Subject: Throat swab sampling robot for our test centres

Hello,

We run walk-in test centres and want to take our staff out of the breath of the people they sample. Please design a throat swab sampling robot: an arm on its own cabinet, with a tube conveyor and a swab cutter. We expect to install 100 a year. This is a premium product. Safety comes before price, but large tooling bills will not pay off.

The person sits in front of the cabinet, lips about 0.5 m from its front edge and 1.15 to 1.3 m above the floor. The arm must notice a push of 1 N on the swab, and a touch anywhere along its length. It must be able to move its elbow aside while the swab stays where it is. After a stop or power cut it must not sag, and for 15 minutes staff must be able to move it away by hand.

Tubes are 16 x 100 mm with 21 mm screw caps, closed to 0.6 N m. Swabs have 3 mm plastic stems and come in 8 mm sheaths. The station opens the tube, samples, cuts the stem into the tube and closes it. We want at least 12 samples between refills. Tubes are loaded at least 0.3 m outside the cabinet's right side. Sampling staff empty samples and waste, but must not reach live parts.

Between sessions we will use the arm for other work. It needs an ISO 9409-1-50-4-M6 flange, 3 kg payload including the tool, and 0.9 m reach from shoulder to flange.

The station may take 1.6 m of width and 1.2 m of depth with the arm parked, and weigh 200 kg. It runs indoors from a 230 V socket at 850 W at most, and is wiped with disinfectant. Openings near the cutter must follow ISO 13857.

Regards,
Head of Operations

**Design reasoning**

**What the seated person asks of the arm**

The deck stands 750 mm above the floor and the shoulder 341.5 mm above that, at 1,091.5 mm. Lips at 1.15 to 1.3 m are then 60 to 210 mm above the shoulder. The arm stands 380 mm behind the cabinet's front edge. With the hand level, the wrist works about 0.45 m out, within the 0.76 m that upper arm and forearm give (394 + 366).

The other work sets the strength: 3 kg at full stretch, 394 + 366 + 250 = 1,010 mm from the shoulder.

**Choices that shape the station**

| Question | Chosen | Alternative | Why it loses |
|---|---|---|---|
| Axes | seven, roll and pitch in turn | six | With the hand fixed, six axes leave the elbow no free movement |
| Feeling contact | torque sensor in every joint | one force sensor at the wrist | It misses a touch on elbow or upper arm |
| Joint | drive tested on the bench, then screwed in | motor and gear built into each link | Calibration would wait for the whole arm |
| Cutting | levers on a pivot | blades directly on the gripper's jaws | 50 N; a 3 mm stem needs about 7.1 mm² × 25 N/mm² = 177 N |
| Link shells | sand castings | milled from solid | The curved hollow would take long milling and waste most of the block |

**Torque, axis by axis**

The moving arm beyond the shoulder is estimated at 13.5 kg, with its centre 0.51 m out: 13.5 × 9.81 × 0.51 = 68 N m. The payload adds 3 × 9.81 × 1.01 = 30 N m. The same sum gives the other joints.

| Axis | Worst static load | Rated | Peak | Gear size, ratio |
|---|---|---|---|---|
| 1, upright | acceleration only | 87 N m | 157 N m | 25, 100:1 |
| 2, shoulder | 98 N m | 105 N m | 167 N m | 25, 120:1 |
| 3 and 4, elbow | 43 N m | 49 N m | 82 N m | 20, 100:1 |
| 5 and 6, wrist | 12 N m | 23 N m | 43 N m | 17, 80:1 |
| 7, tool | tool's offset only | 23 N m | 43 N m | 17, 80:1 |

The shoulder's rating is the motor's: 1.25 N m × 120 × 0.7 efficiency. At the elbow the gear's average limit governs. Speeds follow from 3,000 rpm: 150°/s at the shoulder, 180°/s or 225°/s elsewhere.

Axis 1 is upright, so its crossed roller bearing takes the shoulder's 98 N m as a tilting moment. On a mean diameter of about 65 mm that is 2 × 98 / 0.065 = 3.0 kN, against a capacity of 20.9 kN. Two 4 mm dowels at 40.5 mm radius pass the peak torque to the upper arm: 167 / (2 × 0.0405) = 2.1 kN each, or 164 MPa in shear. Their holes are held to 0.016 mm in position, because dowels without play must share the load.

**Inside a joint**

A hollow strain wave gear, frameless motor, disc brake and two encoder rings sit on one axis, with the drive board behind. The 7075 torque sensor has four spokes. In size 25 these are 8 mm wide and 10 mm thick. At 167 N m each carries 1.3 kN, which bends it to about 50 MPa. The sensor's hub also clamps the bearing's inner ring. Notches in its rim pass the mounting screws, so it stays on its drive once calibrated.

With the hand level at about 1.25 m, the elbow is some 0.2 m above the swab. A push of 1 N gives 0.2 N m there, and the gauges resolve 0.1 N m. The face seals therefore have a light coated lip, with about 0.04 N m of drag.

**Leads through a turning arm**

Two 1.5 mm² cores carry 48 V, and a six-core lead carries logic supply, two safety lines and bus. They run from board to board through hollow shafts with bores of 15, 12 and 10 mm, lined with nylon. Above the base, only the gripper's short lead runs outside the arm. Software limits keep roll joints to ±170° and the tool to ±360°.

**Caps, swabs and the cut**

Each jaw grips with 50 N. In a padded 120° vee that makes 29 N on each of four pads. With friction of 0.8, the fingers turn the cap with 4 × 29 × 0.8 × 10.5 mm = 0.97 N m. The clamp holds the thinner tube with 4 × 29 × 0.8 × 8 mm = 0.74 N m. Both exceed 0.6 N m.

The cap waits in a nest while the fingers hold a swab. Fifteen swabs hang handle up in a 3 by 5 rack, 18 mm apart.

The shears' jaws push 132 mm from the pivot and the stem lies 32.3 mm from it: 50 × 132 / 32.3 = 204 N. A shroud covers the edges. Its slot is 4 mm wide, and its faces lie 2.6 mm from the blades.

**Bringing tubes in from the side**

An endless T10 belt carries 35 holders at 54 mm pitch. Its far pulley stands 349 mm outside the cabinet, so loading staff keep clear of the arm. The motor's torque is limited to 1.5 N m: on a pulley radius of 57.3 mm the belt pulls 26 N, to spare fingers.

**Two locked halves below the deck**

A welded partition separates electrics on the left from sample box and waste bin on the right. Each door has its own key. Only the electrical half has vents.

**Making 100 a year**

| Pieces | Material | Process and what it asks |
|---|---|---|
| Links, base, foot | A356 | Sand casting; 4 mm link walls, milling only at mating faces |
| Domed covers, cutter shroud | PA12 | Nylon powder printing, sealed with paint; no mould |
| Housings, flanges, trim rings | 6061-T6 | Turning; fits that must agree are cut in one chucking |
| Output hubs, ring nuts | C45 | Turning; strong threads in thin sections |
| Torque sensors, input shafts | 7075-T6 | Turning and milling |
| Output shafts | 420 | Turning, hardening, grinding for seal and bush |
| Walls, doors, partition | DC01 | Laser cutting; walls and doors also bent; powder coat |
| Frame | S235 | Sawn tube and laser-cut plate, welded |
| Deck, conveyor plates | 6061-T6 | Laser cutting and drilling |
| Blades | 420 | Laser cutting, hardening, ground bevel |
| Fingers, clamp tips | 304 | Milling |
| Posts | 6063-T6 | Sawn profile, tapped ends |

Gears, motors, brakes, encoders, bearings, grippers, slide, belt and electrical units are bought.

**Building it, and getting back in**

Each drive is assembled, run in and calibrated on the bench. The cabinet is welded, coated and wired. Conveyor and fixtures are screwed to the deck from below, before the deck goes onto the cabinet. The arm then grows from the base: drive, link, leads, cover. Covers snap on over foam gaskets and lift with a blade in the seam. Rubber bands hide the radial screws at three roll joints.

**If someone must be freed**

Every joint has a spring-applied brake. At the shoulder it holds 1.5 × 120 = 180 N m before losses, against 98 N m. A battery-backed supply feeds the safety lines. With every stop button unlatched, staff select one axis, turn a key and hold the enabling switch. That axis opens with its motor windings shorted, and brakes again above 5°/s.

**Check against the brief**

| Target | Verdict |
|---|---|
| Lips at 1.15 to 1.3 m, 0.5 m out | Met from 1.2 m up, with a level stroke of 90 mm; at 1.15 m the elbow's 120° limit leaves about 80 mm. The full stroke needs about 122° there, so the elbow's range must grow and its clearance be worked out |
| Notice 1 N on the swab | To be tested; 0.2 N m at the elbow against 0.1 N m resolution |
| Feel a touch along the arm | Missed on the shoulder link, where a push through axis 1 turns no joint, and on upper arm and elbow, where one through the shoulder's centre turns none. These links need touch-sensing covers, which aren't in the model yet. Elsewhere to be tested; every joint senses, but a push close to or through an axis gives that joint little torque |
| Elbow moves aside | Met, seven axes |
| No sag | Met by the brakes' ratings: 180, 80 and 32 N m at shoulder, elbow and wrist, against 98, 43 and 12 N m |
| Freed by hand for 15 minutes | To be tested; estimate 20 minutes. The hand force that turns gear and shorted motor must still be worked out |
| Caps at 0.6 N m | To be tested; 0.74 N m at a friction of 0.8, but the tube needs at least 0.65, also with damp pads |
| Cut a 3 mm stem | To be tested; 204 N against about 177 N |
| 12 samples | Met; 15 swabs, and 14 tubes upright on the belt |
| Loading 0.3 m outside | Met, 0.32 m at the outermost upright holder, filled as the belt steps |
| Live parts out of reach | Met, partition and separate keys |
| Flange, 3 kg, 0.9 m reach | Flange and reach met, 1.01 m. 3 kg not yet shown: with the payload's centre 0.15 m beyond the flange, the shoulder carries 102 of 105 N m and the elbow 47 of 49 N m, on estimated masses |
| 1.6 x 1.2 m | Met; 1.43 m over the parked elbow, under 1.1 m deep |
| 200 kg | To be tested by weighing; estimated at 172.6 kg, or up to 188 kg with partition and battery counted in full |
| 230 V, 850 W | To be tested at the socket; at 90 % efficiency the 48 V supply's 15 A for seconds would draw (15 × 48 + 150) / 0.9 = 967 W. So the controller must hold that supply to its rated 12.5 A, and the station to (12.5 × 48 + 150) / 0.9 = 833 W, a limit still to be added; moves of several joints at once may become slower |
| Disinfectant | To be tested on paint and seals, and on the acrylic chutes; if alcohol crazes these, they need another plastic |
| ISO 13857 at the cutter | Open; at least 2 mm from the edges the slot may be 4 mm wide, and it is drawn at just that. Printing may widen it, so it must be drawn narrower and gauged |
| Premium cost | Not costed |

The shoulder has only 7 N m spare at full stretch. This stays open until the arm is weighed and the motor's heating worked out; if it falls short, the shoulder needs a stronger motor, above 108 N m also a larger gear, and the elbow a larger gear. The sensors' spokes also carry tilting moment, so their crosstalk must be calibrated out. The dowel holes make hubs, sensors and links slower to machine and measure.

design.py (build123d, millimetres) builds the pieces and their assembly, and ends with product, the parts list, where each made piece names the folder of its shop programs. Its other words: bodies: what moves as one, the first standing still; joins: how the copies of a body hold; joints: a tree, each at 0 in the pose drawn; stops: copies that meet at the end of a range; loops: pins that close a linkage; couples: gears, screws, belts and cables; cables: drawn only; order: each copy with the way it comes from, and how far; show: about six seconds of the product at work; yearly: how many are made in a year; spec: the ratings, loads, sizes and flows of such a product; drives: what moves each axis; tools: tool points with their payload; tolerances: datums, sizes and fits that matter, by piece. Part 1 of 5:

FILE: design.py
"""Seven-axis swab sampling robot, with its cabinet, tube conveyor and swab cutter."""
import functools
import math
from dataclasses import dataclass

from build123d import *


# ---------------------------------------------------------------- the arm's axes
DECK_Z = 750  # floor to deck
ARM_AT = (-322, -120)  # axis 1 on the deck
SHOULDER_H, UPPER_ARM_L, FOREARM_L, HAND_L = 341.5, 394, 366, 250
LEAN, ELBOW_BEND, WRIST_BEND, TOOL_ROLL = -25, 91, 4, -20  # axes 2, 4, 6 and 7 as they stand, from the stretched upright arm
ROLL_RANGE, PITCH_RANGE, TOOL_RANGE = 170, 120, 360

# ---------------------------------------------------------------- threads and fits
PITCH = {2: 0.4, 2.5: 0.45, 3: 0.5, 4: 0.7, 5: 0.8, 6: 1, 8: 1.25, 10: 1.5, 12: 1.75}
CLEAR = {2.5: 2.9, 3: 3.4, 4: 4.5, 5: 5.5, 6: 6.6, 8: 9, 10: 11}  # ISO 273 medium
HEAD = {2.5: 4.5, 3: 5.5, 4: 7, 5: 8.5, 6: 10, 8: 13}  # ISO 4762
COUNTERBORE = {2.5: 5, 3: 6, 4: 7.5, 5: 9.5, 6: 11}
SUNK_HEAD, SINK = 2.24, 0.2  # ISO 10642 head over thread diameter; how far it lies under the face
PILOT_PLAY, GLUE_GAP, RUNNING_PLAY, SLEEVE_PLAY = 0.03, 0.04, 0.06, 0.25  # off the shaft's diameter
GEAR_PLAY = 0.01  # H6/h5 pilots that centre the three parts of a strain wave gear
SEAT_GRIP = 0.02  # N7 seats of pressed-in bearings
LEAD = 0.5  # lead-in chamfers

# ---------------------------------------------------------------- joint drives
# A drive's z is its axis, toward the output; z = 0 is its seat in the link.
FLANGE_T, NUT_T, NUT_PITCH, RELIEF_W, SEAL_W = 6, 6, 1, 2, 4
SENSOR_T, SENSOR_NECK, SENSOR_SPIGOT, SENSOR_BORE_DEPTH, SPOKES = 10, 7, 2, 7, 4
CLAMP_T, SPLINE_SPIGOT, FRONT_T, FRONT_SPIGOT, FRONT_BORE_DEPTH = 3, 1.5, 11, 2, 4.5
WAVE_SCREWS, TIES, TIE_BORE, LEAD_ANGLE, LEAD_HOLE, FLAT = 4, 4, 6, -90, 6, 0.5
PIN_HOLES, PIN_HOLE = 4, 3  # for the ring nut's spanner
SHIM_T, DRAW_GAP, RIM_TAP = 0.2, 0.2, 2.8  # friction shim; air under the torque sensor's hub, so that its screws clamp the bearing; radial threads are so much deeper than wide
HUB_SPIGOT, HUB_STOP, TUBE_GRIP, INNER_SEAL_W = 1.5, 1.5, 0.03, 3  # wall of the flexspline's pilot; the output shaft is pressed against a step in the hub
RETAINER_T, RETAINER_LAP, WINDING_GAP, RACE_T = 1.5, 0.9, 0.5, 1  # retainer behind the front bearing, and how far it laps ring and ledge; wall of the input seal's race
NOSE_L, PRESS_LEAD = 1.5, 0.3  # the output shaft's cones: their length, which makes 18 degrees for seal and bush; depth of the one that enters the hub
GAUGE_SOCKET = (4.3, 6, 2.9)  # JST SH, four poles
JOINT_PIN, SMALL_PIN = (4, 12), (3, 10)  # dowels
PIN_POSITION, PILOT_POSITION = 0.016, 0.025  # tolerance zones of the dowel holes that carry a joint's torque, and of the pilots beside them
SENSOR_PIN_PLAY, HAND_PIN_PLAY = 0.01, 0.02  # oversize stock reamers, for the holes that slide over pressed dowels
BRAKE_T, ENCODER_D, RING_T, BUSH_L, GAUGE_T = 12, 40, 3, 10, 1
CHIP_H, ENCODER_GAP, OUTPUT_RING_T, RING_STEP, READER_BORE = 0.7, 0.5, 2.5, 0.5, 21.6  # the gap is gauged on the bench
BOARD_D, BOARD_BORE, BOARD_T, STUD_PCD, STUDS, STUD_ANGLE, STUD_LS = 62, 16, 1.6, 54, 3, 60, (8, 6)
PLUG_H = 3  # cables above the board
POWER_IN, CONTROL_IN, ENCODER_IN, TORQUE_IN = (9, 15.3), (20.6, -14), (22.5, -4), (-12, 0)  # socket mouths on the drive board
POLE_PITCH, POWER_PLUG_L, CONTROL_PLUG_L = 5, 7, 2  # XT30; how far the plugs stand out along x; with their leads' bends they pass the smallest bulkhead
POWER_OUT, CONTROL_OUT, CORE_PITCH = (17, 137), (22, 116), 6  # radius and angle of the holes in which the outgoing leads are soldered
LEAD_R, MOTOR_SOCKET_H = 25.5, 9  # sockets of motor and brake under the board


@dataclass(frozen=True)
class Drive:
    size: int  # of the strain wave gear
    screws: int  # in each bolt ring but the housing flange's
    spline: tuple  # circular spline: diameter, width, bolt circle, screw, pilot
    cup: tuple  # flexspline: pitch diameter, length, boss diameter, boss thickness, bolt circle, screw
    roller: tuple  # crossed roller bearing: bore, diameter, width, z
    seal: tuple  # output seal: bore, diameter
    housing: tuple  # diameter, flange diameter, flange's bolt circle, number of its screws
    sensor: tuple  # rim's bore, rim's diameter, spoke width, hub's bolt circle, rim's screw, hub's screw
    stator: tuple  # diameter, bore, stack, end winding, rotor's bore
    motor: tuple  # housing diameter, tie circle, tie length, brake's bolt circle, radius of the lead's hole
    front: tuple  # input bearings: bore, diameter, width
    rear: tuple
    wave: tuple  # wave washer behind the rear bearing: bore, sheet, working height
    shaft: tuple  # input shaft: bore, nose, bolt circle
    tube: tuple  # output shaft: diameter, bore
    gauge: tuple  # radius and angle of the mouth of the gauge ring's socket, between two of the hub's screws
    pin: tuple = SMALL_PIN  # dowels between output hub and torque sensor

    @property
    def nut_z(self):
        return self.roller[3] + self.roller[2]

    @property
    def face_z(self):  # the torque sensor's face, on which the next link sits
        return self.nut_z + SENSOR_NECK + SENSOR_T

    @property
    def hub_z(self):  # ends of the output hub
        return self.cup[1] + SHIM_T, self.nut_z - SENSOR_SPIGOT - DRAW_GAP

    @property
    def pilot_d(self):  # of the flexspline on the hub
        return self.tube[0] + 2 * HUB_SPIGOT

    @property
    def spoke_angle(self):  # no spoke lies in line with a radial screw
        return 180 / math.lcm(self.screws, SPOKES)

    @property
    def rim_pcd(self):
        return (self.sensor[0] + self.sensor[1]) / 2

    @property
    def front_z(self):  # the front flange's face toward the motor housing
        return -self.spline[1] - FRONT_T

    @property
    def retainer_z(self):
        return self.front_z - FRONT_SPIGOT - RETAINER_T

    @property
    def retainer_d(self):  # the motor housing's mouth
        return self.stator[0] + 2 * RETAINER_LAP

    @property
    def stack_z(self):  # the stator stack's rear face
        return self.retainer_z - WINDING_GAP - self.stator[3] - self.stator[2]

    @property
    def wall_z(self):  # inside of the motor housing's rear wall
        return self.stack_z - self.stator[3] - WINDING_GAP

    @property
    def rear_z(self):
        return self.wall_z - self.rear[2] - 1

    @property
    def tail_z(self):  # end of the input shaft
        return self.rear_z - BRAKE_T - 0.5 - RING_T

    @property
    def reader_z(self):
        return self.rear_z - BRAKE_T - STUD_LS[0]

    @property
    def board_z(self):  # the board's face toward the motor
        return self.reader_z - BOARD_T - STUD_LS[1]

    @property
    def ring_z(self):  # the encoder rings' faces
        return self.reader_z + CHIP_H + ENCODER_GAP

    @property
    def tube_z(self):  # ends of the output shaft
        return self.ring_z - NOSE_L, self.hub_z[1] - HUB_STOP


SIZE_25 = Drive(25, 8, spline=(85, 10, 75, 4, 67), cup=(63.5, 21.8, 40, 5, 30, 4), roller=(50, 80, 13, 25), seal=(56, 68), housing=(86.4, 99, 92.5, 16),
                sensor=(72, 90, 8, 41, 4, 5), stator=(70, 51, 18, 5, 40), motor=(85, 78, 40, 54, 28), front=(40, 52, 7), rear=(25, 37, 7),
                wave=(30.6, 0.4, 1.6), shaft=(20, 24, 32), tube=(18, 15), gauge=(22, 247.5), pin=JOINT_PIN)
SIZE_20 = Drive(20, 8, spline=(70, 7.5, 62, 3, 54), cup=(50.8, 21.3, 32, 4, 24, 3), roller=(40, 65, 10, 24), seal=(46, 55), housing=(72, 99, 92.5, 8),
                sensor=(72, 90, 7, 32, 4, 4), stator=(60, 43, 18, 4.5, 33), motor=(74, 67, 40, 50, 24.5), front=(35, 47, 7), rear=(20, 32, 7),
                wave=(26.4, 0.4, 1.6), shaft=(17, 21, 27.5), tube=(15, 12), gauge=(18, 247.5))
SIZE_17 = Drive(17, 6, spline=(60, 6.5, 54, 3, 47), cup=(43.2, 21.4, 28, 4, 21, 3), roller=(40, 65, 10, 24), seal=(46, 55), housing=(71.4, 84, 77.5, 6),
                sensor=(58, 76, 4, 32, 3, 3), stator=(50, 35, 14, 4, 26), motor=(64, 57, 35, 41, 20), front=(30, 42, 7), rear=(17, 26, 5),
                wave=(21.4, 0.3, 1.4), shaft=(14, 18, 23.5), tube=(12, 10), gauge=(14, 270))

# ---------------------------------------------------------------- links
# A link's origin is the centre of its pitch joint; x runs along its roll axis, y along the pitch axis into its dome.
# Its skin follows a fan of sections from the pitch joint's face to the roll joint's. Each row: x, y on the inside of the bend;
# x, y on the outside; half width; widest line in per cent from the inside
SHOULDER_ROWS = (
    (53, -10, -53, -10, 53, 50, 2), (53, -7, -53, 6, 53, 50, 2), (53, -4, -53, 30, 53, 50, 2), (53, -2, -50, 60, 53, 50, 2),
    (54, 0, -40, 85, 51, 51, 2.1), (55, 2, -22, 99, 49, 53, 2.3), (57, 3, 4, 99, 46, 54, 2.4), (60, 3, 31, 95, 41, 53, 2.3),
    (65, 1, 57, 87, 37, 51, 2.1), (75, -7, 80, 75, 33, 50, 2), (87, -22, 98, 64, 35, 50, 2), (101, -41, 112, 57, 45, 50, 2),
    (118, -52, 125, 53, 52, 50, 2), (138, -53, 138, 53, 53, 50, 2), (152, -53, 152, 53, 53, 50, 2), (165, -53, 165, 53, 53, 50, 2),
)
UPPER_ARM_ROWS = (
    (53, 17, -53, 17, 53, 50, 2), (53, 19, -53, 30, 53, 50, 2), (53, 21, -52, 50, 53, 50, 2), (53, 22, -47, 72, 52, 50, 2),
    (54, 23, -35, 87, 50, 54, 2.2), (55, 23, -16, 93, 47, 59, 2.4), (56, 22, 7, 93, 41, 61, 2.4), (58, 18, 29, 91, 33, 56, 2.3),
    (59, 6, 52, 86, 32, 47, 2.1), (63, -16, 76, 78, 35, 40, 2), (82, -37, 102, 68, 41, 40, 2), (118, -48, 130, 58, 47, 45, 2),
    (158, -52, 160, 53, 51, 50, 2), (190, -53, 190, 53, 53, 50, 2), (210, -53, 210, 53, 53, 50, 2), (228, -53, 228, 53, 53, 50, 2),
)
REAR_FOREARM_ROWS = (
    (53, 17, -53, 17, 53, 50, 2), (53, 19, -53, 30, 53, 50, 2), (53, 21, -52, 50, 53, 50, 2), (53, 22, -47, 72, 52, 50, 2),
    (54, 23, -35, 87, 50, 54, 2.2), (55, 23, -16, 93, 47, 60, 2.4), (56, 22, 7, 93, 40, 61, 2.4), (58, 18, 28, 91, 33, 55, 2.3),
    (58, 4, 51, 85, 32, 44, 2.1), (59, -22, 72, 75, 35, 36, 2), (72, -40, 94, 62, 41, 38, 2), (102, -44, 118, 51, 44, 45, 2),
    (138, -45, 142, 46, 45, 50, 2), (165, -45, 165, 45, 45, 50, 2), (184, -45, 184, 45, 45, 50, 2), (201, -45, 201, 45, 45, 50, 2),
)
FRONT_FOREARM_ROWS = (
    (48, -11, -48, -11, 48, 50, 2), (48, -8, -48, 4, 48, 50, 2), (48, -5, -48, 26, 48, 50, 2), (48, -3, -45, 52, 48, 50, 2),
    (49, -1, -36, 75, 46, 51, 2.1), (50, 1, -19, 86, 44, 54, 2.3), (52, 2, 4, 87, 40, 56, 2.4), (55, 3, 28, 83, 34, 54, 2.3),
    (60, 3, 52, 76, 29, 52, 2.1), (71, -1, 76, 65, 28, 50, 2), (86, -13, 96, 55, 31, 50, 2), (103, -32, 113, 48, 37, 50, 2),
    (121, -43, 127, 45, 43, 50, 2), (140, -45, 140, 45, 45, 50, 2), (152, -45, 152, 45, 45, 50, 2), (164, -45, 164, 45, 45, 50, 2),
)
WRIST_ROWS = (
    (48, 18, -48, 18, 48, 50, 2), (48, 20, -48, 30, 48, 50, 2), (48, 22, -47, 48, 48, 50, 2), (48, 23, -43, 68, 47, 50, 2),
    (49, 24, -31, 82, 45, 53, 2.2), (50, 24, -14, 87, 43, 57, 2.4), (51, 23, 6, 87, 38, 58, 2.4), (53, 19, 26, 84, 33, 53, 2.3),
    (53, 5, 46, 80, 35, 44, 2.1), (54, -21, 66, 71, 39, 38, 2), (67, -40, 87, 59, 44, 40, 2), (95, -45, 109, 49, 45, 46, 2),
    (126, -45, 130, 45, 45, 50, 2), (150, -45, 150, 45, 45, 50, 2), (168, -45, 168, 45, 45, 50, 2), (186, -45, 186, 45, 45, 50, 2),
)
WALL, COVER_WALL, COVER_SEAM, GASKET = 4, 2.5, 1, (2, 1.5)  # the foam strip in the seam is squeezed by a third
COVER_EDGE = 0.8  # a cover's edge stands square for this height, so that its flat tail doesn't run out to a knife edge
BULKHEAD, MOUTH, JOINT_GAP, OVERLAP, BAND_T, RED_T = 12, 3, 1, 12, 1.5, 1.25
LOBE_RING_W, LOBE_GAP = 6.5, 0.5
CLIP_T, CLIP_W, BARB, CLIP_RAMP, CLIP_ANGLES, PORT_W, LIP_T = 2.5, 26, 0.5, 65, (60, 180, 300), 18, 3.5  # covers' clips and cable port
CATCH_T, SENSOR_CATCH_T = 4, 2  # the window's edge; over a torque sensor it is thinner, so that the clips end 2.25 above the gauge ring
COVER_STOP, STOP_PLAY = (1.5, 2), 0.3  # a ledge on each clip takes a hand's push onto the window's edge: lap and height; its play at rest
FACE_SEAL, LIP_PRESS = (3, 2.7), 0.2  # lips that wipe across the joints' gaps: twice the width, height; how far they bend
SKIRT_T, SKIRT_GAP = 0.5, 0.6  # a band's skirt hides the face seal, and ends so far short of the link before
COUPLING = (20, 20, 5.5)  # in-line plugs under a cover


@dataclass(frozen=True)
class Link:
    rows: tuple
    pitch: Drive  # the drive in, or at, its lobe
    roll: Drive  # the drive in, or at, its barrel
    holds_pitch: bool  # it holds the pitch drive and sits on the roll drive, or else the other way round
    cover_y: float  # the cover's seam
    window: float  # diameter of the opening under the cover
    port: tuple  # centres of the cable port beside it
    ring_w: float = 0  # band or red ring at the barrel's end
    seat: float = 0  # depth of the roll drive's seat, where it isn't at the torque sensor's overlap

    @property
    def face_y(self):
        return self.rows[0][1]

    @property
    def length(self):
        return self.rows[-1][0]

    @property
    def radius(self):
        return self.rows[-1][4]

    @property
    def lobe(self):
        return self.rows[0][4]

    @property
    def catch_y(self):  # behind the window's edge
        return self.cover_y - (CATCH_T if self.holds_pitch else SENSOR_CATCH_T)

    @property
    def seat_y(self):  # the pitch drive's seat
        return self.face_y + MOUTH if self.holds_pitch else self.face_y - MOUTH - LOBE_RING_W - LOBE_GAP

    @property
    def seat_x(self):  # the roll drive's seat
        return self.length - (self.seat or self.roll.face_z - OVERLAP - JOINT_GAP)

    @property
    def pitch_seat(self):  # the frame of the pitch drive's housing, or of its output
        return Location(Plane((0, self.seat_y, 0), x_dir=(1, 0, 0), z_dir=(0, -1 if self.holds_pitch else 1, 0)))

    @property
    def roll_seat(self):  # the frame of the roll drive's torque sensor at its face, or of its housing
        return Location(Plane((self.length - OVERLAP if self.holds_pitch else self.seat_x, 0, 0), x_dir=(0, 1, 0), z_dir=(-1 if self.holds_pitch else 1, 0, 0)))


SHOULDER = Link(SHOULDER_ROWS, SIZE_25, SIZE_25, True, 62, 76, (58, 72), ring_w=25)  # links 1 and 3
UPPER_ARM = Link(UPPER_ARM_ROWS, SIZE_25, SIZE_20, False, 70, 60, (58, 66))
REAR_FOREARM = Link(REAR_FOREARM_ROWS, SIZE_20, SIZE_17, False, 66, 60, (58, 64))
FRONT_FOREARM = Link(FRONT_FOREARM_ROWS, SIZE_17, SIZE_17, True, 55, 69, (53, 66), ring_w=12)
WRIST = Link(WRIST_ROWS, SIZE_17, SIZE_17, False, 67, 48, (51, 56), ring_w=9, seat=24)

# ---------------------------------------------------------------- base and foot, z from the deck
FOOT_W, FOOT_CORNER, EAR_T, FOOT_D, FOOT_H, FOOT_BOLTS, FOOT_POCKET = 176, 18, 9, 184, 36, 140, 32
FOOT_HOLLOW, FOOT_TOP_T, FOOT_BORE, FOOT_SPIGOT, FOOT_PCD, FOOT_SCREWS, FOOT_DOWELS, DOWEL, SPOT_FACE = 134, 10, 90, 100, 116, 6, 156, 6, 1.6
BASE_FLARE = ((71, FOOT_H), (62, 70), (56, 110), (53, 160))
BASE_H = SHOULDER_H - SHOULDER.length - JOINT_GAP
BASE_SEAT = BASE_H + JOINT_GAP + OVERLAP - SIZE_25.face_z
BASE_RED_W, BASE_FLANGE_T = 8, 14
SOCKET_Z, SOCKET_PAD, SOCKET_R, SOCKET_M = 70, 32, 69, 20  # rear socket for power and bus
BASE_LOOP = ((46, 130), (46, 175), (46, 220), (46, 265), (46, 310))  # radius and angle of its leads' slack

# ---------------------------------------------------------------- hand, z from the seat of drive 7
HAND_D, HAND_RING_W, HAND_WEB, HAND_ROOM, HAND_TOP, HAND_WINDOW = 90, 9, 5, 74, 70, 40
HAND_START = WRIST.length - WRIST.seat_x + JOINT_GAP
TOOL_Z = HAND_L - WRIST.seat_x
PLATE_T, PLATE_PCD, PLATE_SCREWS, PLATE_STEP = 8, 81.5, 6, (72, 4)
ISO_PCD, ISO_SPIGOT, ISO_RECESS, ISO_DEPTH, ISO_SCREWS = 50, 63, 31.5, 6, 4  # ISO 9409-1-50-4-M6
TOOL_SOCKET_Z, TOOL_SOCKET_FLAT = 63, 44
ADAPTER_T, GRIPPER_PLATE_T, GRIPPER_PLATE_PCD, ADAPTER_PILOT = 12, 10, 53, 20
GRIPPER = (42, 32, 97)  # wide, thick, long
GRIPPER_HOLES, GRIPPER_SIDE_ZS = (30, 20), (20, 70)
JAW, JAW_AT, JAW_STROKE, JAW_HOLES = (11, 20, 7), 5.7, 13, 12
PINION, PINION_SHAFT, RACK_L, RACK_TOP = (6, 3.2), (3, 12), 28, -7.8  # pitch diameter and width; diameter and length; the racks lie under the case's end
GRIPPER_SEAMS, SHEARS_TAIL = (8, 85), ((24, 20), (15, 38), (11, 55))  # of end cap and guide block; diameter and reach of the shears' cable boss, nut and plug
FINGER, FINGER_TIP, VEE = (11, 20, 5), (9, 19), 1  # foot; the tip's thickness and height; depth of the groove that centres a swab
CAP_VEE, CAP_VEE_L, CAP_VEE_R, FINGER_PAD = 5, 9, 4, (4, 8, 1)  # padded vee in the tip for a tube's cap: 4 x 29 N x 0.8 x 10.5 mm = 0.97 N m, for caps set to 0.6
CORE_D, CONTROL_D, MOTOR_D, SIGNAL_D, BEND = 2.2, 2.8, 1.6, 1.5, 3.1  # PTFE leads: one core of 1.5 mm2, six of 0.14 mm2, phase, signal; their bends in diameters

# ---------------------------------------------------------------- cabinet
CABINET, CORNER_R, DECK_T, DECK_SCREWS = (860, 1000), 22, 12, (828, 968)
SHEET_T, FRAME_T, SEAT, FLOOR_Z = 2, 5, (200, 200, 10), 90  # walls; floor and top plate; plate under the arm
TUBE, TUBE_WALL, TUBE_R, POSTS, BEAM_X = 40, 2, 4, (770, 916), -185  # square tube frame
TOP_Z = DECK_Z - DECK_T - FRAME_T
POST_L, RAIL_L, BEAM_L = TOP_Z - FLOOR_Z - FRAME_T, POSTS[0] - TUBE, POSTS[1] - TUBE
TOP_OPENING = (BEAM_X + TUBE / 2 + 10, 390, 872)  # left edge, right edge, depth
DOOR, DOOR_TOP, DOOR_GAP, DOOR_X = (390, 560), 696, 3, 197
DOOR_T, DOOR_FLANGE, DOOR_BEND, PIVOT_IN, PIVOT_D, TAB = 1.5, 18, 1.5, 8, 5, (20, 19)
PIVOT_REACH = (CABINET[1] - POSTS[1] - TUBE) / 2 - PIVOT_IN
LATCH_X, LATCH_HOLES, LATCH_PILOT = 30, 26, 2.3
CASTORS, CASTOR_PLATE, CASTOR_HOLES, WHEEL, WHEEL_AT = (730, 750), 73, 58, (50, 25), (-45, 0, -57)
LOCK_AT, LOCK, LOCK_CAM = (DOOR[0] / 2 - 31, -25), (19, 16, 30), (40, 16, 2)  # in the door; the barrel's thread, flats and length; the cam, which enters the partition
PARTITION_Y, CAM_SLOT, PASS_Z = -480, (7, 38), 650  # the partition parts electrics (left) from samples and waste: its front edge, its slots, the height of its glands
INLET_AT, INLET, ARM_LEAD_AT = (-330, 390), (27.5, 47.5), (140, 560)  # in the left wall: y, z
VENT, VENTS, VENT_PITCH, VENT_X, VENT_ZS = (6, 60), 12, 24, -190, (200, 600)  # in the rear wall, behind the electrics only
GLAND_M, GLAND_PITCH = 16, 1.5
GLANDS = {"cutter": (366, -359), "fixtures": (368, -60), "conveyor": (-60, 420), "hand switch": (-335, 225), "reader": (-345, 330)}  # all but the first
PASSES = ("cutter", "fixtures")  # the glands whose cables cross the partition
EAR, BIN, BIN_PAD = (12, 3), (220, 220, 450), 30  # one bin stands under each chute
PANEL_Z, PANEL_D, PANEL_HOLE, PANEL_NECK, PANEL_BLOCK = 660, 22, 22.3, 14, (30, 40, 33)  # switches for 22 mm holes (IEC 60947-5-1) in the left wall
PANEL = {"Stop switch": (-100, "#d8281c plastic", "latching mushroom stop switch for a 22 mm hole, two forced break contacts, 24 V"),
         "Reset switch": (-180, "blue plastic", "flush push switch for a 22 mm hole, one make contact, 24 V"),
         "Mode switch": (-225, "nickel", "two-position keyed selector for a 22 mm hole, a make and a break contact, 24 V"),
         "Release switch": (-320, "nickel", "two-position keyed selector for a 22 mm hole, with a key of its own that comes out only when off, a make and a break contact, 24 V"),
         "Axis switch": (-365, "black plastic", "eight-position coded rotary selector for a 22 mm hole, off and 1 to 7, three contacts, 24 V")}
EARTHS = {"inlet": (-345, -255), "deck": (-345, -230), "left door": (-330, -440), "right door": (330, -440)}  # each earth wire's screw in the floor plate
DECK_EARTH, DOOR_EARTH_Z, TAG, LOCK_T = (-120, -300), 10.5, (12, 1), 1.2  # under the deck; behind the door's face; a ring terminal's reach and thickness
# The units on the cabinet's floor: size, places, grams, finish, and what they are sold as
UNITS = {"Mains filter": ((85, 55, 70), [(-270, -300)], 260, "zinc steel", "mains filter 230 V 6 A with two-pole residual current breaker C6, 30 mA"),
         "Supply 48 V": ((225, 124, 41), [(-230, -150)], 980, "aluminium", "enclosed power supply 48 V 600 W, 12.5 A, with fan"),
         "Supply 24 V": ((159, 97, 30), [(-260, 0)], 480, "aluminium", "enclosed power supply 24 V 150 W, 6.5 A"),
         "Brake chopper": ((165, 60, 30), [(-260, 110)], 450, "aluminium", "brake chopper 52 V with resistor 5 ohm 100 W in an aluminium case"),
         "Contactor": ((45, 58, 57), [(-320, 205), (-245, 205)], 180, "grey plastic", "contactor 20 A 60 V DC, coil 24 V 2 W, mirror contact"),
         "Inrush limiter": ((52, 90, 58), [(-75, 205)], 150, "grey plastic", "inrush limiter 48 V DC 20 A, 10 ohm bridged after 0.2 s, with fuse 15 A"),
         "Standby supply": ((130, 110, 110), [(-110, -300)], 2700, "dark grey paint", "DC UPS 48 V 3 A with sealed lead battery 1.2 Ah"),
         "Standby converter": ((70, 52, 32), [(-55, -150)], 170, "aluminium", "enclosed DC/DC converter 48 V to 24 V, 50 W, 2.1 A"),
         "Safety relay": ((45, 99, 114), [(-165, 200)], 300, "yellow plastic", "configurable safety relay 24 V 3 W, six two-channel inputs, monitored reset with feedback loop, six force-guided contacts 6 A, two status outputs"),
         "Controller": ((230, 150, 55), [(-150, 340)], 1700, "dark grey paint", "fanless motion controller 24 V 25 W, two CAN FD buses, USB, 16 inputs and outputs"),
         "Motor driver": ((96, 64, 30), [(-85, 100)], 200, "black paint", "servo driver for a brushed motor, 24 V 5 A, encoder input, CAN"),
         "Terminal strip": ((110, 44, 40), [(-85, 20), (-85, -50)], 120, "grey plastic", "terminal strip, 16 poles, 4 mm2, with fuse holders")}

# ---------------------------------------------------------------- tube conveyor: x from the driven pulley, y up, z toward the front
CONVEYOR = (14, 335, 874)
SIDE_X, SIDE_Y, SIDE_T, SIDE_GAP, END_T = (-116, 876), (DECK_Z - CONVEYOR[2], 68), 8, 74, 3
SPACER, SPACER_Y, BED_XS, FOOT_XS, TIE_XS, END_YS = 22, 20.5, (71, 180, 546, 671), (-54, 199, 366), (546, 831, 865), (31, -84)
BED_X, BED_W, BED_SINK = (55, 690), 30, 8
TOOTH_PITCH, PULLEY_TEETH, BELT_W, BELT_LAND, BELT_BACK, TOOTH = 10, 36, 32, 0.93, 1.07, (5.3, 3.5, 2.5)  # T10
HOLDERS, HOLDER_PITCH, FIRST_HOLDER, FILLED = 35, 54, 32, range(-1, 14)
HOLDER, PEG, PEG_HEAD = (30, 28), (10, 6), (11, 2)  # the pegs
PULLEY_R, BELT_L = PULLEY_TEETH * TOOTH_PITCH / (2 * math.pi), HOLDERS * HOLDER_PITCH
IDLER_X = (BELT_L - PULLEY_TEETH * TOOTH_PITCH) / 2
SLOT_X, TENSION_BLOCK, TENSION_NOTCH, AXLE = 710, (8, 52, 10), 10, (12, 98)
AXLE_BEARING, PULLEY_BORE, PULLEY_W, PULLEY_HUB, COLLAR_D, SET_SCREW_Z = (12, 24, 6), 15, 37, (30, 10), 22, (-29, 23.5)
GEAR_MOTOR, MOTOR_PILOT, MOTOR_PCD, MOTOR_SHAFT = (42, 110), 22, 35, (8, 22)
EYES, END_NOTCH = ((140, -74), (-91, 42)), (26, 10)  # one sensor counts the holders, the other halts the belt for a tube left in; width and floor of that tube's way through the end plate
GUARD, GUARD_AT, GUARD_SCREWS = (215, 45, 2), (624.5, 68.5), ((541, 54), (699, 54))
VIAL, CAP = (16, 100), (21, 18, 5)  # sample tube; its cap: diameter, height, rise above the tube

# ---------------------------------------------------------------- tube clamp, swab cutter and chutes
PROFILE, PROFILE_BORE, POST_THREAD, T_SLOT = 40, 6.8, 18, (8, 4.3, 20, 12.2)  # slot 8: mouth, lip, width and depth of the chamber
POST_PIN, POST_PIN_IN = (8, 16), 3  # dowels in the mouths of two slots aim the cutter's and the clamp's post and plate
CLIP, CLIP_Z, CLIP_AT = (10, 7, 4.2), 135, (8, 12)  # cable clips on the cutter's post: width, height and bore; along its side and its end
CHUTES, CHUTE, CHUTE_COLLAR, CHUTE_PCD = ((222, -142), (228, 108)), (60, 3, 180), (76, 18), 68  # for the capped samples, and for the swabs' handles
COLLAR_SLIT, COLLAR_SEAT, COLLAR_THREAD = 1.5, 6, 9.5  # the clamp screw's seat and the end of its thread, from the slit
CHUTE_DROP = 155  # how far a chute reaches down to its bin
CUTTER_POST, CLAMP_POST, SENSOR_POST = (304, -409), (322, CHUTES[0][1]), (325, CHUTES[1][1])
CUTTER_TURN = math.degrees(math.atan2(CUTTER_POST[0] - CHUTES[0][0], CHUTES[0][1] - CUTTER_POST[1]))  # it aims at the clamped tube
WIDE_POST_L, NARROW_POST_L, POST_PLATE_T = 162, 170, 10
CUTTER_PLATE, CLAMP_PLATE, SENSOR_PLATE, SENSOR_HOLES = (60, 150), (90, 44), (60, 214), ((-20, -12.7), (-20, 12.7))
SENSOR_PLATE_Y = -62  # it reaches forward behind the clamp, as the rack for swabs and cap
SWAB_HOLE, SWAB_PITCH, SWABS = 8.5, 18, (3, 5)  # one swab for each tube hangs here, handle up, by the collar of its sterile sheath of 8
SWAB_RACK, SWABS_AT = (60, 96), (-36, -88)  # the rack stands out toward the arm, so that the arm can draw each swab straight up
CAP_NEST, CAP_NEST_Y = (22, 6, 18), -150  # diameter, depth, and the hole that keeps the cap's inside untouched
SLIDE, SLIDE_Y, SLIDE_HOLES, SLIDE_STROKE = (50, 170, 38), 28, (30, 110), 50
SLIDE_PLATE, SLIDE_PLATE_Y, TABLE_HOLES, CUTTER_Y = (50, 142, 10), 49, (36, 126), -5  # the holes
TOOL_BAR, CUTTER_ARM_L, PIN_Z, PIN = 6, 22, 16, (4, 18)  # a pin in each jaw's arm works one blade of the shears
BLADE_T, BLADE_TAIL, BLADE_W, TAIL_W, SHEARS_OPEN = 3, 132, 16, 10, 12  # the blades cross on a pivot, so that the jaws' force is four times as high at the swab
BLADE_EDGE, BLADE_LAP, BLADE_ANGLE = (12, 42), 0.6, 45  # from the pivot; how far a shut edge passes the middle
SHROUD_Y, SHROUD_ROOM, SHROUD_WALL, SHROUD_PLAY = (-24, 60), 25, 2, 0.6  # the head round the edges: its ends from the pivot, its width inside; play over and under the blades
SHROUD_SOLE, SHROUD_SCREWS = 3, ((0, -10), (0, -18))  # under the slide plate's tongue
STEM_SLOT, FUNNEL = (4, 27), (24, 13)  # width and root of the slot for a stem of 3 (ISO 13857: 4 wide at most, 2 from the danger); mouth and depth of its funnel
SHEAR_PIVOT, SHEAR_WASHER = (6, 10), (6.4, 12, 1.6)  # shoulder of the pivot's screw; nylon washers
SHEAR_Z = GRIPPER[2] + JAW[2] + PIN_Z + BLADE_TAIL
TONGUE_L = CUTTER_Y + SHEAR_Z - SLIDE_PLATE_Y  # from the slide plate's middle to the pivot
CLAMP_BASE = sum(GRIPPER_SIDE_ZS) / 2  # from the clamp's post to the back of its gripper
CLAMP_REACH = CLAMP_POST[0] + CLAMP_BASE - GRIPPER[2] - JAW[2] - CHUTES[0][0]
CLAMP_JAW_L, CLAMP_VEE, CLAMP_ANGLE = 34, 4.5, 120
TIP_T, TIP_Z, TIP_SEAT_R, TIP_SCREWS = 7, (11, CLAMP_REACH + 14), 2, (15, 29)  # the vee is on a tip that is changed with the size of tube
PAD, PAD_SQUEEZE = (6, 6, 1), 0.15  # rubber in the vees holds the tube while its cap is turned

# ---------------------------------------------------------------- what lies on the deck
SWITCH_AT, SWITCH_L, SWITCH_D = (45, 205), 150, (38, 54)  # the hand switch lies on two collars, SWITCH_L apart
BOOT_RIBS, COIL_AT, COIL_R, COIL_TURNS = (-242, 10, 7), (-305, 130), 70, 5  # first groove, pitch and count; its 2.5 m of lead lie coiled behind the arm
READER_AT, READER_TILT = (-272, 330), 30


# ================================================================ features that many pieces share
UP, DOWN = (Align.CENTER, Align.CENTER, Align.MIN), (Align.CENTER, Align.CENTER, Align.MAX)


def polar(r, angle, z=0):
    return Vector(r * math.cos(math.radians(angle)), r * math.sin(math.radians(angle)), z)


def ring_of(pcd, count, z=0, start=None):
    """Points of a bolt ring; the first lies half a step from x unless start is given."""
    return [polar(pcd / 2, (180 / count if start is None else start) + k * 360 / count, z) for k in range(count)]


def corners(w, d, z=0):
    return [Vector(i * w / 2, j * d / 2, z) for i in (-1, 1) for j in (-1, 1)]


def facing(points, way):
    """A place at each point, with its z along way."""
    return [Location(Plane(p, z_dir=way)) for p in points]


def radial(r, z, count):
    return [Location(Plane(polar(r, k * 360 / count, z), z_dir=polar(1, k * 360 / count))) for k in range(count)]


def half_section(*points):
    """The section of a round piece through corners (diameter, z) or (diameter, z, chamfer), to revolve about z."""
    at, outline = [Vector(p[0] / 2, 0, p[1]) for p in points], []
    for k, p in enumerate(points):
        outline += [at[k] + (q - at[k]).normalized() * p[2] for q in (at[k - 1], at[(k + 1) % len(at)])] if len(p) > 2 else [at[k]]
    return Face(Wire.make_polygon(outline))


def ring_section(bore, d, z0, z1, edge=0.0):
    return half_section(*[(*p, edge) if edge else p for p in ((bore, z0), (d, z0), (d, z1), (bore, z1))])


def tapped(m, depth, spare=3):
    """Blind tapped holes at the current places, drilled so many pitches deeper."""
    Hole(m / 2, depth)
    Hole((m - PITCH[m]) / 2, depth + spare * PITCH[m])


def dowel_holes(pin, spare=0):
    """Reamed holes at the current places for half of a dowel's length."""
    Hole(pin[0] / 2, pin[1] / 2 + spare)


def countersunk(m, depth):
    """Holes for ISO 10642 screws at the current places."""
    CounterSinkHole(CLEAR[m] / 2, SUNK_HEAD * m / 2 + SINK, depth, 90)


def make_ring(bore, d, width, edge=0.0):
    """A plain ring on z = 0: washers, bushes, sleeves and bands."""
    with BuildPart() as ring:
        revolve(ring_section(bore, d, 0, width, edge), Axis.Z)
    return ring.part


# ================================================================ standard parts
def make_cap_screw(m, length):  # ISO 4762
    with BuildPart() as screw:
        revolve(half_section((0, -length), (m, -length, 0.12 * m), (m, 0), (HEAD[m], 0), (HEAD[m], m, 0.1 * m), (0, m)), Axis.Z)
        with BuildSketch(Plane.XY.offset(m)):
            RegularPolygon(0.4 * m, 6, major_radius=False)
        extrude(amount=-0.55 * m, mode=Mode.SUBTRACT)
    return screw.part


def make_sunk_screw(m, length):  # ISO 10642
    with BuildPart() as screw:
        revolve(half_section((0, -length), (m, -length, 0.1 * m), (m, -(SUNK_HEAD - 1) * m / 2), (SUNK_HEAD * m, 0), (0, 0)), Axis.Z)
        with BuildSketch():
            RegularPolygon(0.32 * m, 6, major_radius=False)
        extrude(amount=-0.44 * m, mode=Mode.SUBTRACT)
    return screw.part


def make_dowel(d, length):  # ISO 2338
    with BuildPart() as dowel:
        revolve(half_section((0, 0), (d, 0, LEAD), (d, length, LEAD), (0, length)), Axis.Z)
    return dowel.part


def stud_depth(length):
    return min(6, length - 1.5)


def make_stud(length):  # male-female hexagon standoff M3
    with BuildPart() as stud:
        with BuildSketch():
            RegularPolygon(2.75, 6, major_radius=False, rotation=30)
        extrude(amount=length)
        Cylinder(1.5, 6, align=DOWN)
        with Locations((0, 0, length)):
            Hole(1.5, stud_depth(length))
    return stud.part


def make_ball_bearing(bore, d, width, inner):
    """A ring of a ball bearing; its balls are one ridge on the inner ring."""
    seat, race, h = bore if inner else d, bore + 0.32 * (d - bore) + (0 if inner else 0.2), 0.2 * width
    with BuildPart() as ring:
        revolve(half_section((seat, 0, 0.3), (race, 0, 0.3), (race, width / 2 - h), (race + 2 * h, width / 2), (race, width / 2 + h), (race, width, 0.3), (seat, width, 0.3)), Axis.Z)
    return ring.part


def make_roller_bearing(s, inner):
    """A ring of the crossed roller bearing; its rollers are one ridge on the inner ring."""
    bore, d, b, _ = s.roller
    pitch, h = (bore + d) / 2 - 0.5, 0.26 * b
    with BuildPart() as ring:
        if inner:
            revolve(half_section((bore, 0, LEAD), (pitch - 0.5, 0), (pitch - 0.5, b / 2 - h), (pitch - 0.5 + 2 * h, b / 2), (pitch - 0.5, b / 2 + h), (pitch - 0.5, b), (bore, b, LEAD)), Axis.Z)
        else:
            revolve(half_section((d, 0, LEAD), (d, b, LEAD), (pitch - 0.3, b), (pitch - 0.3, b / 2 + h), (pitch - 0.3 + 2 * h, b / 2), (pitch - 0.3, b / 2 - h), (pitch - 0.3, 0)), Axis.Z)
    return ring.part


def make_lip_seal(bore, d, w=SEAL_W):
    with BuildPart() as seal:
        revolve(half_section((d, 0, 0.3), (d, w, 0.3), (bore + 1.5, w), (bore, 1.2), (bore, 0.6), (bore + 1.6, 0.6), (bore + 3, w - 1), (d - 2.4, w - 1), (d - 2.4, 0)), Axis.Z)
    return seal.part


def make_face_seal(bore):
    """Its thin, coated lip runs greased on a flat face: 3 N x 0.25 x 51 mm = 0.04 N m, less than the torque sensor resolves."""
    d, h = bore + FACE_SEAL[0], FACE_SEAL[1]
    with BuildPart() as seal:
        revolve(half_section((bore, 0), (d, 0), (d, 1.1), (bore + 1.2, 1.1), (d - 0.2, h - 0.2), (d - 0.8, h), (bore, 1.3)), Axis.Z)
    return seal.part


# ================================================================ bought parts of a drive, in the drive's coordinates
def make_circular_spline(s):
    d, w, pcd, m, pilot = s.spline
    pilot, teeth = pilot - GEAR_PLAY, s.cup[0] + 0.2
    with BuildPart() as spline:
        revolve(half_section((teeth, SPLINE_SPIGOT), (pilot, SPLINE_SPIGOT, 0.3), (pilot, 0), (d, 0, LEAD), (d, -w, LEAD), (pilot, -w), (pilot, -w - SPLINE_SPIGOT, 0.3), (teeth, -w - SPLINE_SPIGOT)), Axis.Z)
        with Locations(*ring_of(pcd, s.screws)):
            Hole(CLEAR[m] / 2, w)
    return spline.part


def make_flexspline(s):
    teeth, length, boss, boss_t, pcd, m = s.cup
    d, t, rim = teeth - 0.3, 0.7, 0.3 - s.spline[1]
    with BuildPart() as cup:
        revolve(half_section((s.pilot_d, length), (boss, length), (boss, length - t), (d - t, length - t, 2), (d - t, t), (d, 0), (d, rim), (d - 3 * t, rim),
                             (d - 3 * t, length - 2 * t, 1.6), (boss, length - 2 * t), (boss, length - boss_t), (s.pilot_d, length - boss_t)), Axis.Z)
        with Locations(*ring_of(pcd, s.screws, length)):
            Hole(CLEAR[m] / 2, boss_t)
    return cup.part


def make_wave_generator(s):
    d, w = s.cup[0] - 2.7, s.spline[1]
    with BuildPart() as plug:
        revolve(half_section((s.shaft[1], -w, 0.3), (d, -w, 0.3), (d, 0, 0.3), (d - 3, 0), (d - 3, -2), (d - 9, -2), (d - 9, 0), (s.shaft[1], 0)), Axis.Z)  # the groove lies between the races
        with Locations(*ring_of(s.shaft[2], WAVE_SCREWS)):
            Hole(CLEAR[3] / 2, w)
    return plug.part


def make_stator_stack(s):
    d, bore, stack, _, _ = s.stator
    with BuildPart() as stator:
        revolve(ring_section(bore, d - GLUE_GAP, s.stack_z, s.stack_z + stack), Axis.Z)
        with Locations((0, 0, s.stack_z)), PolarLocations(bore / 2, 18):
            Box(2.4, 1.2, stack, align=UP, mode=Mode.SUBTRACT)  # slot mouths
    return stator.part


def make_windings(s):
    d, bore, stack, end, _ = s.stator
    with BuildPart() as windings:
        for z, way in ((s.stack_z, -1), (s.stack_z + stack, 1)):
            revolve(half_section((bore + 2.6, z), (d - 4.4, z), (d - 4.4, z + way * end, 1.3), (bore + 2.6, z + way * end, 1.3)), Axis.Z)
    return windings.part


def make_rotor(s):
    _, bore, stack, _, shaft = s.stator
    with BuildPart() as rotor:
        revolve(ring_section(shaft, bore - 1.2, s.stack_z - 2, s.stack_z + stack + 2), Axis.Z)
        with Locations((0, 0, s.stack_z - 2)), PolarLocations(bore / 2 - 0.6, 20):
            Box(4, 0.5, stack + 4, align=UP, mode=Mode.SUBTRACT)  # between the magnets
    return rotor.part


def make_friction_shim(s):
    """Steel foil with diamond grit in nickel; it lets the flexspline's screws carry the gear's peak torque."""
    with BuildPart() as shim:
        revolve(ring_section(s.pilot_d + 0.2, s.cup[2], 0, SHIM_T), Axis.Z)
        with Locations(*ring_of(s.cup[4], s.screws, SHIM_T)):
            Hole(CLEAR[s.cup[5]] / 2, SHIM_T)
    return shim.part


def make_wave_washer(s):
    """Three waves, drawn 0.15 into housing and bearing; free, they stand twice as high."""
    bore, t, height = s.wave
    middle = (height - t) / 2
    rims = [Edge.make_spline([polar(d / 2, angle, middle + (middle + 0.15) * math.cos(math.radians(3 * angle))) for angle in range(0, 360, 10)], periodic=True) for d in (bore, s.rear[1] - 0.4)]
    with BuildPart() as washer:
        extrude(Face.make_surface_from_curves(*rims), amount=t, dir=(0, 0, 1))
    return washer.part


def make_tail_bush(s):
    bore, d = s.tube[0], s.shaft[0]
    with BuildPart() as bush:
        revolve(half_section((bore, 0, LEAD), (d, 0, PRESS_LEAD), (d, BUSH_L, PRESS_LEAD), (bore, BUSH_L, LEAD)), Axis.Z)
    return bush.part


def make_cable_sleeve(s):
    """Lines the way from the drive board's top to the torque sensor's face."""
    d = s.tube[1] - SLEEVE_PLAY
    return make_ring(d - 1, d, s.face_z + LEAD - s.board_z + BOARD_T)


def brake_disc_d(s):
    return min(s.motor[3] - 9, 42)


def make_brake_body(s):
    """Coil pot, armature and end plate, with the disc's slot between them."""
    z, bore, slot = s.rear_z, s.rear[0] + 7, brake_disc_d(s) + 1
    with BuildPart() as body:
        revolve(half_section((bore, z), (BOARD_D, z, LEAD), (BOARD_D, z - BRAKE_T, LEAD), (bore, z - BRAKE_T), (bore, z - 10.2), (slot, z - 10.2), (slot, z - 8), (bore, z - 8)), Axis.Z)
        with Locations(*facing(ring_of(s.motor[3], STUDS, z - BRAKE_T, 0), (0, 0, -1))):
            CounterBoreHole(CLEAR[3] / 2, COUNTERBORE[3] / 2, 3.5, BRAKE_T)
        with Locations(*facing(ring_of(STUD_PCD, STUDS, z - BRAKE_T, STUD_ANGLE), (0, 0, -1))):
            Hole(1.5, 8)
        with Locations(Rot(0, 0, LEAD_ANGLE) * Pos(slot / 2 + 1, 0, z)):  # way for the motor's lead
            Box(BOARD_D, 10, BRAKE_T, align=(Align.MIN, Align.CENTER, Align.MAX), mode=Mode.SUBTRACT)
    return body.part


def make_brake_disc(s):
    z, bore, d = s.rear_z, s.rear[0], brake_disc_d(s)
    with BuildPart() as disc:
        revolve(half_section((bore, z - 2), (bore + 6, z - 2), (bore + 6, z - 8.1), (d, z - 8.1), (d, z - 10.1), (bore + 6, z - 10.1), (bore + 6, z - BRAKE_T), (bore, z - BRAKE_T)), Axis.Z)
        with Locations((bore / 2 - FLAT + 0.03, 0, z - 2)):  # the bore's flat
            Box(1, 8, BRAKE_T - 2, align=(Align.MIN, Align.CENTER, Align.MAX))
    return disc.part


def make_motor_ring(s):
    """It bears on a shoulder of the input shaft."""
    z, bore = s.tail_z, s.rear[0] - 2 * RING_STEP
    with BuildPart() as ring:
        revolve(half_section((bore, z + RING_T), (ENCODER_D, z + RING_T, 0.3), (ENCODER_D, s.ring_z), (30, s.ring_z), (30, z), (bore, z)), Axis.Z)
    return ring.part


def make_output_ring(s):
    """Its lip bears on the output shaft's end."""
    (d, bore), z, end = s.tube, s.ring_z, s.tube_z[0]
    with BuildPart() as ring:
        revolve(half_section((bore, end - 1), (d + 2, end - 1), (d + 2, z), (28, z), (28, z + OUTPUT_RING_T), (d, z + OUTPUT_RING_T), (d, end), (bore, end)), Axis.Z)
    return ring.part


def make_encoder_reader():
    with BuildPart() as reader:
        with BuildSketch():
            Circle(BOARD_D / 2)
            Circle(READER_BORE / 2, mode=Mode.SUBTRACT)
            with Locations(*ring_of(STUD_PCD, STUDS, 0, STUD_ANGLE)):
                Circle(1.6, mode=Mode.SUBTRACT)
            with PolarLocations(BOARD_D / 2, 2, LEAD_ANGLE):  # ways for the leads of motor and brake
                Rectangle(21, 17, mode=Mode.SUBTRACT)
        extrude(amount=-BOARD_T)
        with Locations((12.5, 0), (-17.5, 0)):  # the two reading chips
            Box(3, 5, CHIP_H, align=UP)
    return reader.part


def make_gauge_ring(s):
    """Strain gauge bridge over the four spokes, with its amplifier; its socket stands on a tab and looks toward the bore."""
    mouth, bore = Rot(0, 0, s.gauge[1]) * Pos(s.gauge[0], 0), s.seal[0] / 2 - 2.5
    with BuildPart() as gauges:
        with BuildSketch():
            Circle(s.seal[0] / 2 + 1.5)
            with PolarLocations((s.seal[0] + s.sensor[0]) / 4 - 0.5, SPOKES, s.spoke_angle):
                Rectangle((s.sensor[0] - s.seal[0]) / 2 - 1.5, s.sensor[2] - 1)
            Circle(bore, mode=Mode.SUBTRACT)
            with Locations(mouth):
                Rectangle(bore + 2 - s.gauge[0], GAUGE_SOCKET[1], align=(Align.MIN, Align.CENTER))
        extrude(amount=GAUGE_T)
        with Locations(mouth * Pos(0, 0, GAUGE_T)):
            Box(*GAUGE_SOCKET, align=(Align.MIN, Align.CENTER, Align.MIN))
    return gauges.part


# ================================================================ made parts of a drive
def mount_ring(s, z):
    """The screws that hold a drive in its link. They stand an eighth of a step beside the threads in the torque sensor's rim, on one side or on both."""
    pcd, count = s.housing[2:]
    return [p for side in (1, -1)[:count // s.screws] for p in ring_of(pcd, s.screws, z, (180 + side * 45) / s.screws)]


# Dowels clock each joint from its seat to the next link, and each set fits one way only; so the encoder's zero, written on the bench, holds in any arm.
def seat_pins(s, z=0):
    return [polar(s.housing[2] / 2, 0, z)]


def hub_pins(s, z=0):
    """They carry the torque from the output hub to the torque sensor."""
    gaps = ring_of(s.sensor[3], s.screws, z)
    return [*gaps[:-2:2], gaps[-1]]


def rim_pins(s, z=0):
    """They carry the torque from the sensor's rim to the next link."""
    return [polar(s.rim_pcd / 2, angle, z) for angle in (90 / s.screws, 180 - 90 / s.screws)]


def make_bearing_housing(s):
    d, flange, _, _ = s.housing
    _, od, _, seat = s.roller
    pilot, top, thread, room = s.spline[4], s.nut_z + NUT_T, od + 2, max(s.spline[4], s.seal[1] - 1)
    shoulder = [(room, seat), (room, seat - 6), (pilot, seat - 6 - (room - pilot) / 2)] if room > pilot else [(pilot, seat)]
    with BuildPart() as housing:
        revolve(half_section((pilot, 0, LEAD), (flange - PILOT_PLAY, 0, LEAD), (flange - PILOT_PLAY, FLANGE_T, LEAD), (d, FLANGE_T), (d, top, LEAD), (thread, top), (thread, s.nut_z + 1.5),
                             (thread + 0.4, s.nut_z + 1.5), (thread + 0.4, s.nut_z + 1.5 - RELIEF_W), (od, s.nut_z + 1.5 - RELIEF_W), (od, seat), *shoulder), Axis.Z)
        with Locations(*mount_ring(s, FLANGE_T)):
            Hole(CLEAR[3] / 2, FLANGE_T)
        with Locations(*seat_pins(s, FLANGE_T)):
            Hole(SMALL_PIN[0] / 2, FLANGE_T)
        with Locations(*facing(ring_of(s.spline[2], s.screws), (0, 0, -1))):
            tapped(s.spline[3], 10)
    return housing.part

def pin_pcd(s):
    return (s.seal[1] + s.roller[1]) / 2 + 0.5


def make_ring_nut(s):
    """Outer retaining ring of the crossed roller bearing; it carries the output seal. Fine thread of pitch NUT_PITCH."""
    od, seal = s.roller[1], s.seal[1]
    with BuildPart() as nut:
        revolve(half_section((seal - 2, 0), (od - 0.4, 0), (od - 0.4, 1.5), (od + 2, 1.5, LEAD), (od + 2, NUT_T, LEAD), (seal, NUT_T, 0.3), (seal, NUT_T - SEAL_W), (seal - 2, NUT_T - SEAL_W)), Axis.Z)
        with Locations(*ring_of(pin_pcd(s), PIN_HOLES, NUT_T)):
            Hole(PIN_HOLE / 2, PIN_HOLE)
    return nut.part


def make_output_hub(s):
    """Its spigot centres the flexspline; the output shaft is pressed in behind the spigot, against a step."""
    (low, top), seat, (d, bore) = s.hub_z, s.roller[3], s.tube
    spigot, end = s.pilot_d - GEAR_PLAY, s.cup[1] - s.cup[3] + 0.5
    with BuildPart() as hub:
        revolve(half_section((d + 0.5, end), (spigot, end, 0.3), (spigot, low), (s.seal[0], low, LEAD), (s.seal[0], seat), (s.roller[0], seat), (s.roller[0], top, LEAD),
                             (bore, top, 0.3), (bore, s.tube_z[1]), (d, s.tube_z[1]), (d, low + 1), (d + 0.5, low)), Axis.Z)
        with Locations(*ring_of(s.cup[4], s.screws, top)):
            Hole(s.cup[5] / 2, top - low)
        with Locations(*ring_of(s.sensor[3], s.screws, top, 0)):
            Hole(s.sensor[5] / 2, top - low)
        with Locations(*hub_pins(s, top)):
            dowel_holes(s.pin)
    return hub.part


def make_clamp_ring(s):
    """Spreads the screws' force over the flexspline's boss."""
    with BuildPart() as ring:
        revolve(ring_section(s.tube[0] + 0.2, s.cup[2], 0, CLAMP_T), Axis.Z)
        with Locations(*ring_of(s.cup[4], s.screws, CLAMP_T)):
            Hole(CLEAR[s.cup[5]] / 2, CLAMP_T)
    return ring.part


def tube_outline(s):
    """The output shaft's outside as (diameter, z): the nose that opens the seal's lip and finds the bush, the length for encoder ring and bush, a ramp, the length for seal and hub, its lead-in."""
    (low, high), step, tail, seat = s.tube_z, -s.spline[1], s.tube[0] - RUNNING_PLAY, s.tube[0] + TUBE_GRIP
    return [(tail - 2 * LEAD, low), (tail, low + NOSE_L), (tail, step - NOSE_L), (seat, step), (seat, high - NOSE_L), (seat - 2 * PRESS_LEAD, high)]


def make_output_shaft(s, outline=None):
    """Turns with the next link; carries the output encoder's ring and keeps the cables off the motor's shaft. Hardened for its seal and bush."""
    with BuildPart() as shaft:
        revolve(half_section(*(outline or tube_outline(s)), *[(s.tube[1], z) for z in s.tube_z[::-1]]), Axis.Z)
    return shaft.part


def make_seal_race(s, stock=0):
    """Hardened sleeve under the input seal; the wave generator clamps it against the front bearing's inner ring."""
    return make_ring(s.front[0] - SEAT_GRIP - 2 * stock, s.front[0] + 2 * (RACE_T + stock), SEAL_W + 2, 0.3)


def make_retainer(s):
    """Clamped between front flange and motor housing, it takes the wave generator's thrust from the front bearing's outer ring."""
    return make_ring(s.front[1] - 2 * RETAINER_LAP, s.retainer_d - 0.2, RETAINER_T)


def sensor_window(s):
    """Middle radius, width and starting angle of the arcs between the spokes."""
    r, w = (s.sensor[0] + s.seal[0]) / 4, (s.sensor[0] - s.seal[0]) / 2 - 0.4
    return r, w, math.degrees(math.asin((s.sensor[2] + w) / 2 / r))


def make_torque_sensor(s):
    """Its hub is the inner retaining ring of the crossed roller bearing; the next link sits on its rim.
    Notches in the rim pass the drive's mounting screws and their driver, so that it stays on its drive once it is calibrated."""
    _, d, _, pcd, m, hub_m = s.sensor
    top, low, bore = s.face_z, s.nut_z - SENSOR_SPIGOT, s.tube[0]
    r, w, start = sensor_window(s)
    with BuildPart() as sensor:
        revolve(half_section((bore, low, LEAD), (s.roller[0] - PILOT_PLAY, low, LEAD), (s.roller[0] - PILOT_PLAY, s.nut_z), (s.seal[0], s.nut_z, LEAD), (s.seal[0], top - SENSOR_T),
                             (d - PILOT_PLAY, top - SENSOR_T, LEAD), (d - PILOT_PLAY, top, LEAD), (bore, top, 2)), Axis.Z)
        with BuildSketch(Plane.XY.offset(top)):
            with PolarLocations(0, SPOKES, s.spoke_angle):
                SlotArc(Edge.make_circle(r, start_angle=start, end_angle=90 - start), w)
        extrude(amount=-SENSOR_T, mode=Mode.SUBTRACT)
        with Locations(*ring_of(pcd, s.screws, top, 0)):
            CounterBoreHole(CLEAR[hub_m] / 2, COUNTERBORE[hub_m] / 2, SENSOR_BORE_DEPTH, top - low)
        with Locations(*ring_of(s.rim_pcd, s.screws, top)):
            Hole(m / 2, SENSOR_T)
        with Locations(*mount_ring(s, top)):
            Hole(COUNTERBORE[3] / 2, SENSOR_T)
        with Locations(*hub_pins(s, top)):
            Hole((s.pin[0] + SENSOR_PIN_PLAY) / 2, top - low)
        with Locations(*rim_pins(s, top)):
            dowel_holes(JOINT_PIN)
        with Locations(*radial(d / 2, top - SENSOR_T / 2, s.screws)):
            tapped(m, m + RIM_TAP, 1.5)
    return sensor.part


def input_seal(s):
    bore = s.front[0] + 2 * RACE_T
    return bore, bore + 7


def make_front_flange(s):
    z, low, pilot, m = -s.spline[1], s.front_z - FRONT_SPIGOT, s.spline[4], s.spline[3]
    spigot, seal, bore, seat = s.retainer_d - PILOT_PLAY, input_seal(s)[1], s.front[1] - SEAT_GRIP, low + s.front[2]
    with BuildPart() as flange:
        revolve(half_section((pilot, z, LEAD), (s.motor[0], z, LEAD), (s.motor[0], s.front_z, LEAD), (spigot, s.front_z), (spigot, low, 0.3), (bore, low, LEAD),
                             (bore, seat), (seal, seat), (seal, z - 2, 0.3), (pilot, z - 2)), Axis.Z)
        with Locations(*facing(ring_of(s.spline[2], s.screws, low), (0, 0, -1))):
            CounterBoreHole(CLEAR[m] / 2, COUNTERBORE[m] / 2, FRONT_SPIGOT + FRONT_BORE_DEPTH, z - low)
        with Locations(*ring_of(s.motor[1], TIES, z)):
            Hole(1.5, FRONT_T)
    return flange.part


def tie_z(s):
    """Where the heads of the motor housing's screws bear."""
    return s.front_z + 6 - s.motor[2]


def make_motor_housing(s):
    d, bore, lip = s.motor[0], s.stator[0], s.rear[1] - 4
    with BuildPart() as housing:
        revolve(half_section((s.retainer_d, s.front_z, 0.3), (d, s.front_z, LEAD), (d, s.rear_z, LEAD), (lip, s.rear_z), (lip, s.rear_z + 1), (s.rear[1], s.rear_z + 1),
                             (s.rear[1], s.wall_z, LEAD), (bore - 3, s.wall_z), (bore - 3, s.stack_z), (bore, s.stack_z), (bore, s.retainer_z, 0.3), (s.retainer_d, s.retainer_z)), Axis.Z)
        with Locations(*facing(ring_of(s.motor[1], TIES, s.rear_z), (0, 0, -1))):
            CounterBoreHole(CLEAR[3] / 2, TIE_BORE / 2, tie_z(s) - s.rear_z, s.front_z - s.rear_z)
        with Locations((0, 0, s.rear_z)), PolarLocations(s.motor[1] / 2, TIES, 180 / TIES):  # the pockets open outward
            Box(TIE_BORE, TIE_BORE, tie_z(s) - s.rear_z, align=(Align.MIN, Align.CENTER, Align.MIN), mode=Mode.SUBTRACT)
        with Locations(*ring_of(s.motor[3], STUDS, s.wall_z, 0)):
            Hole(1.5, s.wall_z - s.rear_z)
        with Locations(polar(s.motor[4], LEAD_ANGLE, s.wall_z)):
            Hole(LEAD_HOLE / 2, s.wall_z - s.rear_z)
    return housing.part


def make_input_shaft(s):
    bore, nose, pcd = s.shaft
    z, collar, rotor = -s.spline[1], s.front_z - FRONT_SPIGOT, s.stack_z + s.stator[2] + 2
    front, seat, rear, shoulder = s.front[0], s.stator[4] - GLUE_GAP, s.rear[0], s.wall_z + s.wave[2]
    tail, stop = rear - 2 * RING_STEP - GLUE_GAP, s.tail_z + RING_T
    with BuildPart() as shaft:
        revolve(half_section((bore, z + 3), (nose - GEAR_PLAY, z + 3, 0.3), (nose - GEAR_PLAY, z), (front, z, LEAD), (front, collar), (front + 3, collar), (front + 3, rotor), (seat, rotor),
                             (seat, s.stack_z - 2, LEAD), (rear + 2.5, s.stack_z - 2), (rear + 2.5, shoulder), (rear, shoulder), (rear, s.rear_z), (rear - GLUE_GAP, s.rear_z),
                             (rear - GLUE_GAP, stop), (tail, stop), (tail, s.tail_z, 0.3), (bore, s.tail_z, 0.3)), Axis.Z)
        with Locations(*ring_of(pcd, WAVE_SCREWS, z)):
            tapped(3, 7.5)
        with Locations((rear / 2 - FLAT, 0, s.tail_z)):  # flat that drives the brake's disc
            Box(2, rear, s.rear_z - 1 - s.tail_z, align=(Align.MIN, Align.CENTER, Align.MIN), mode=Mode.SUBTRACT)
    return shaft.part


def make_drive_board():
    with BuildPart() as board:
        with BuildSketch():
            Circle(BOARD_D / 2)
            Circle(BOARD_BORE / 2, mode=Mode.SUBTRACT)
            with Locations(*ring_of(STUD_PCD, STUDS, 0, STUD_ANGLE)):
                Circle(1.6, mode=Mode.SUBTRACT)
        extrude(amount=BOARD_T)
    return board.part
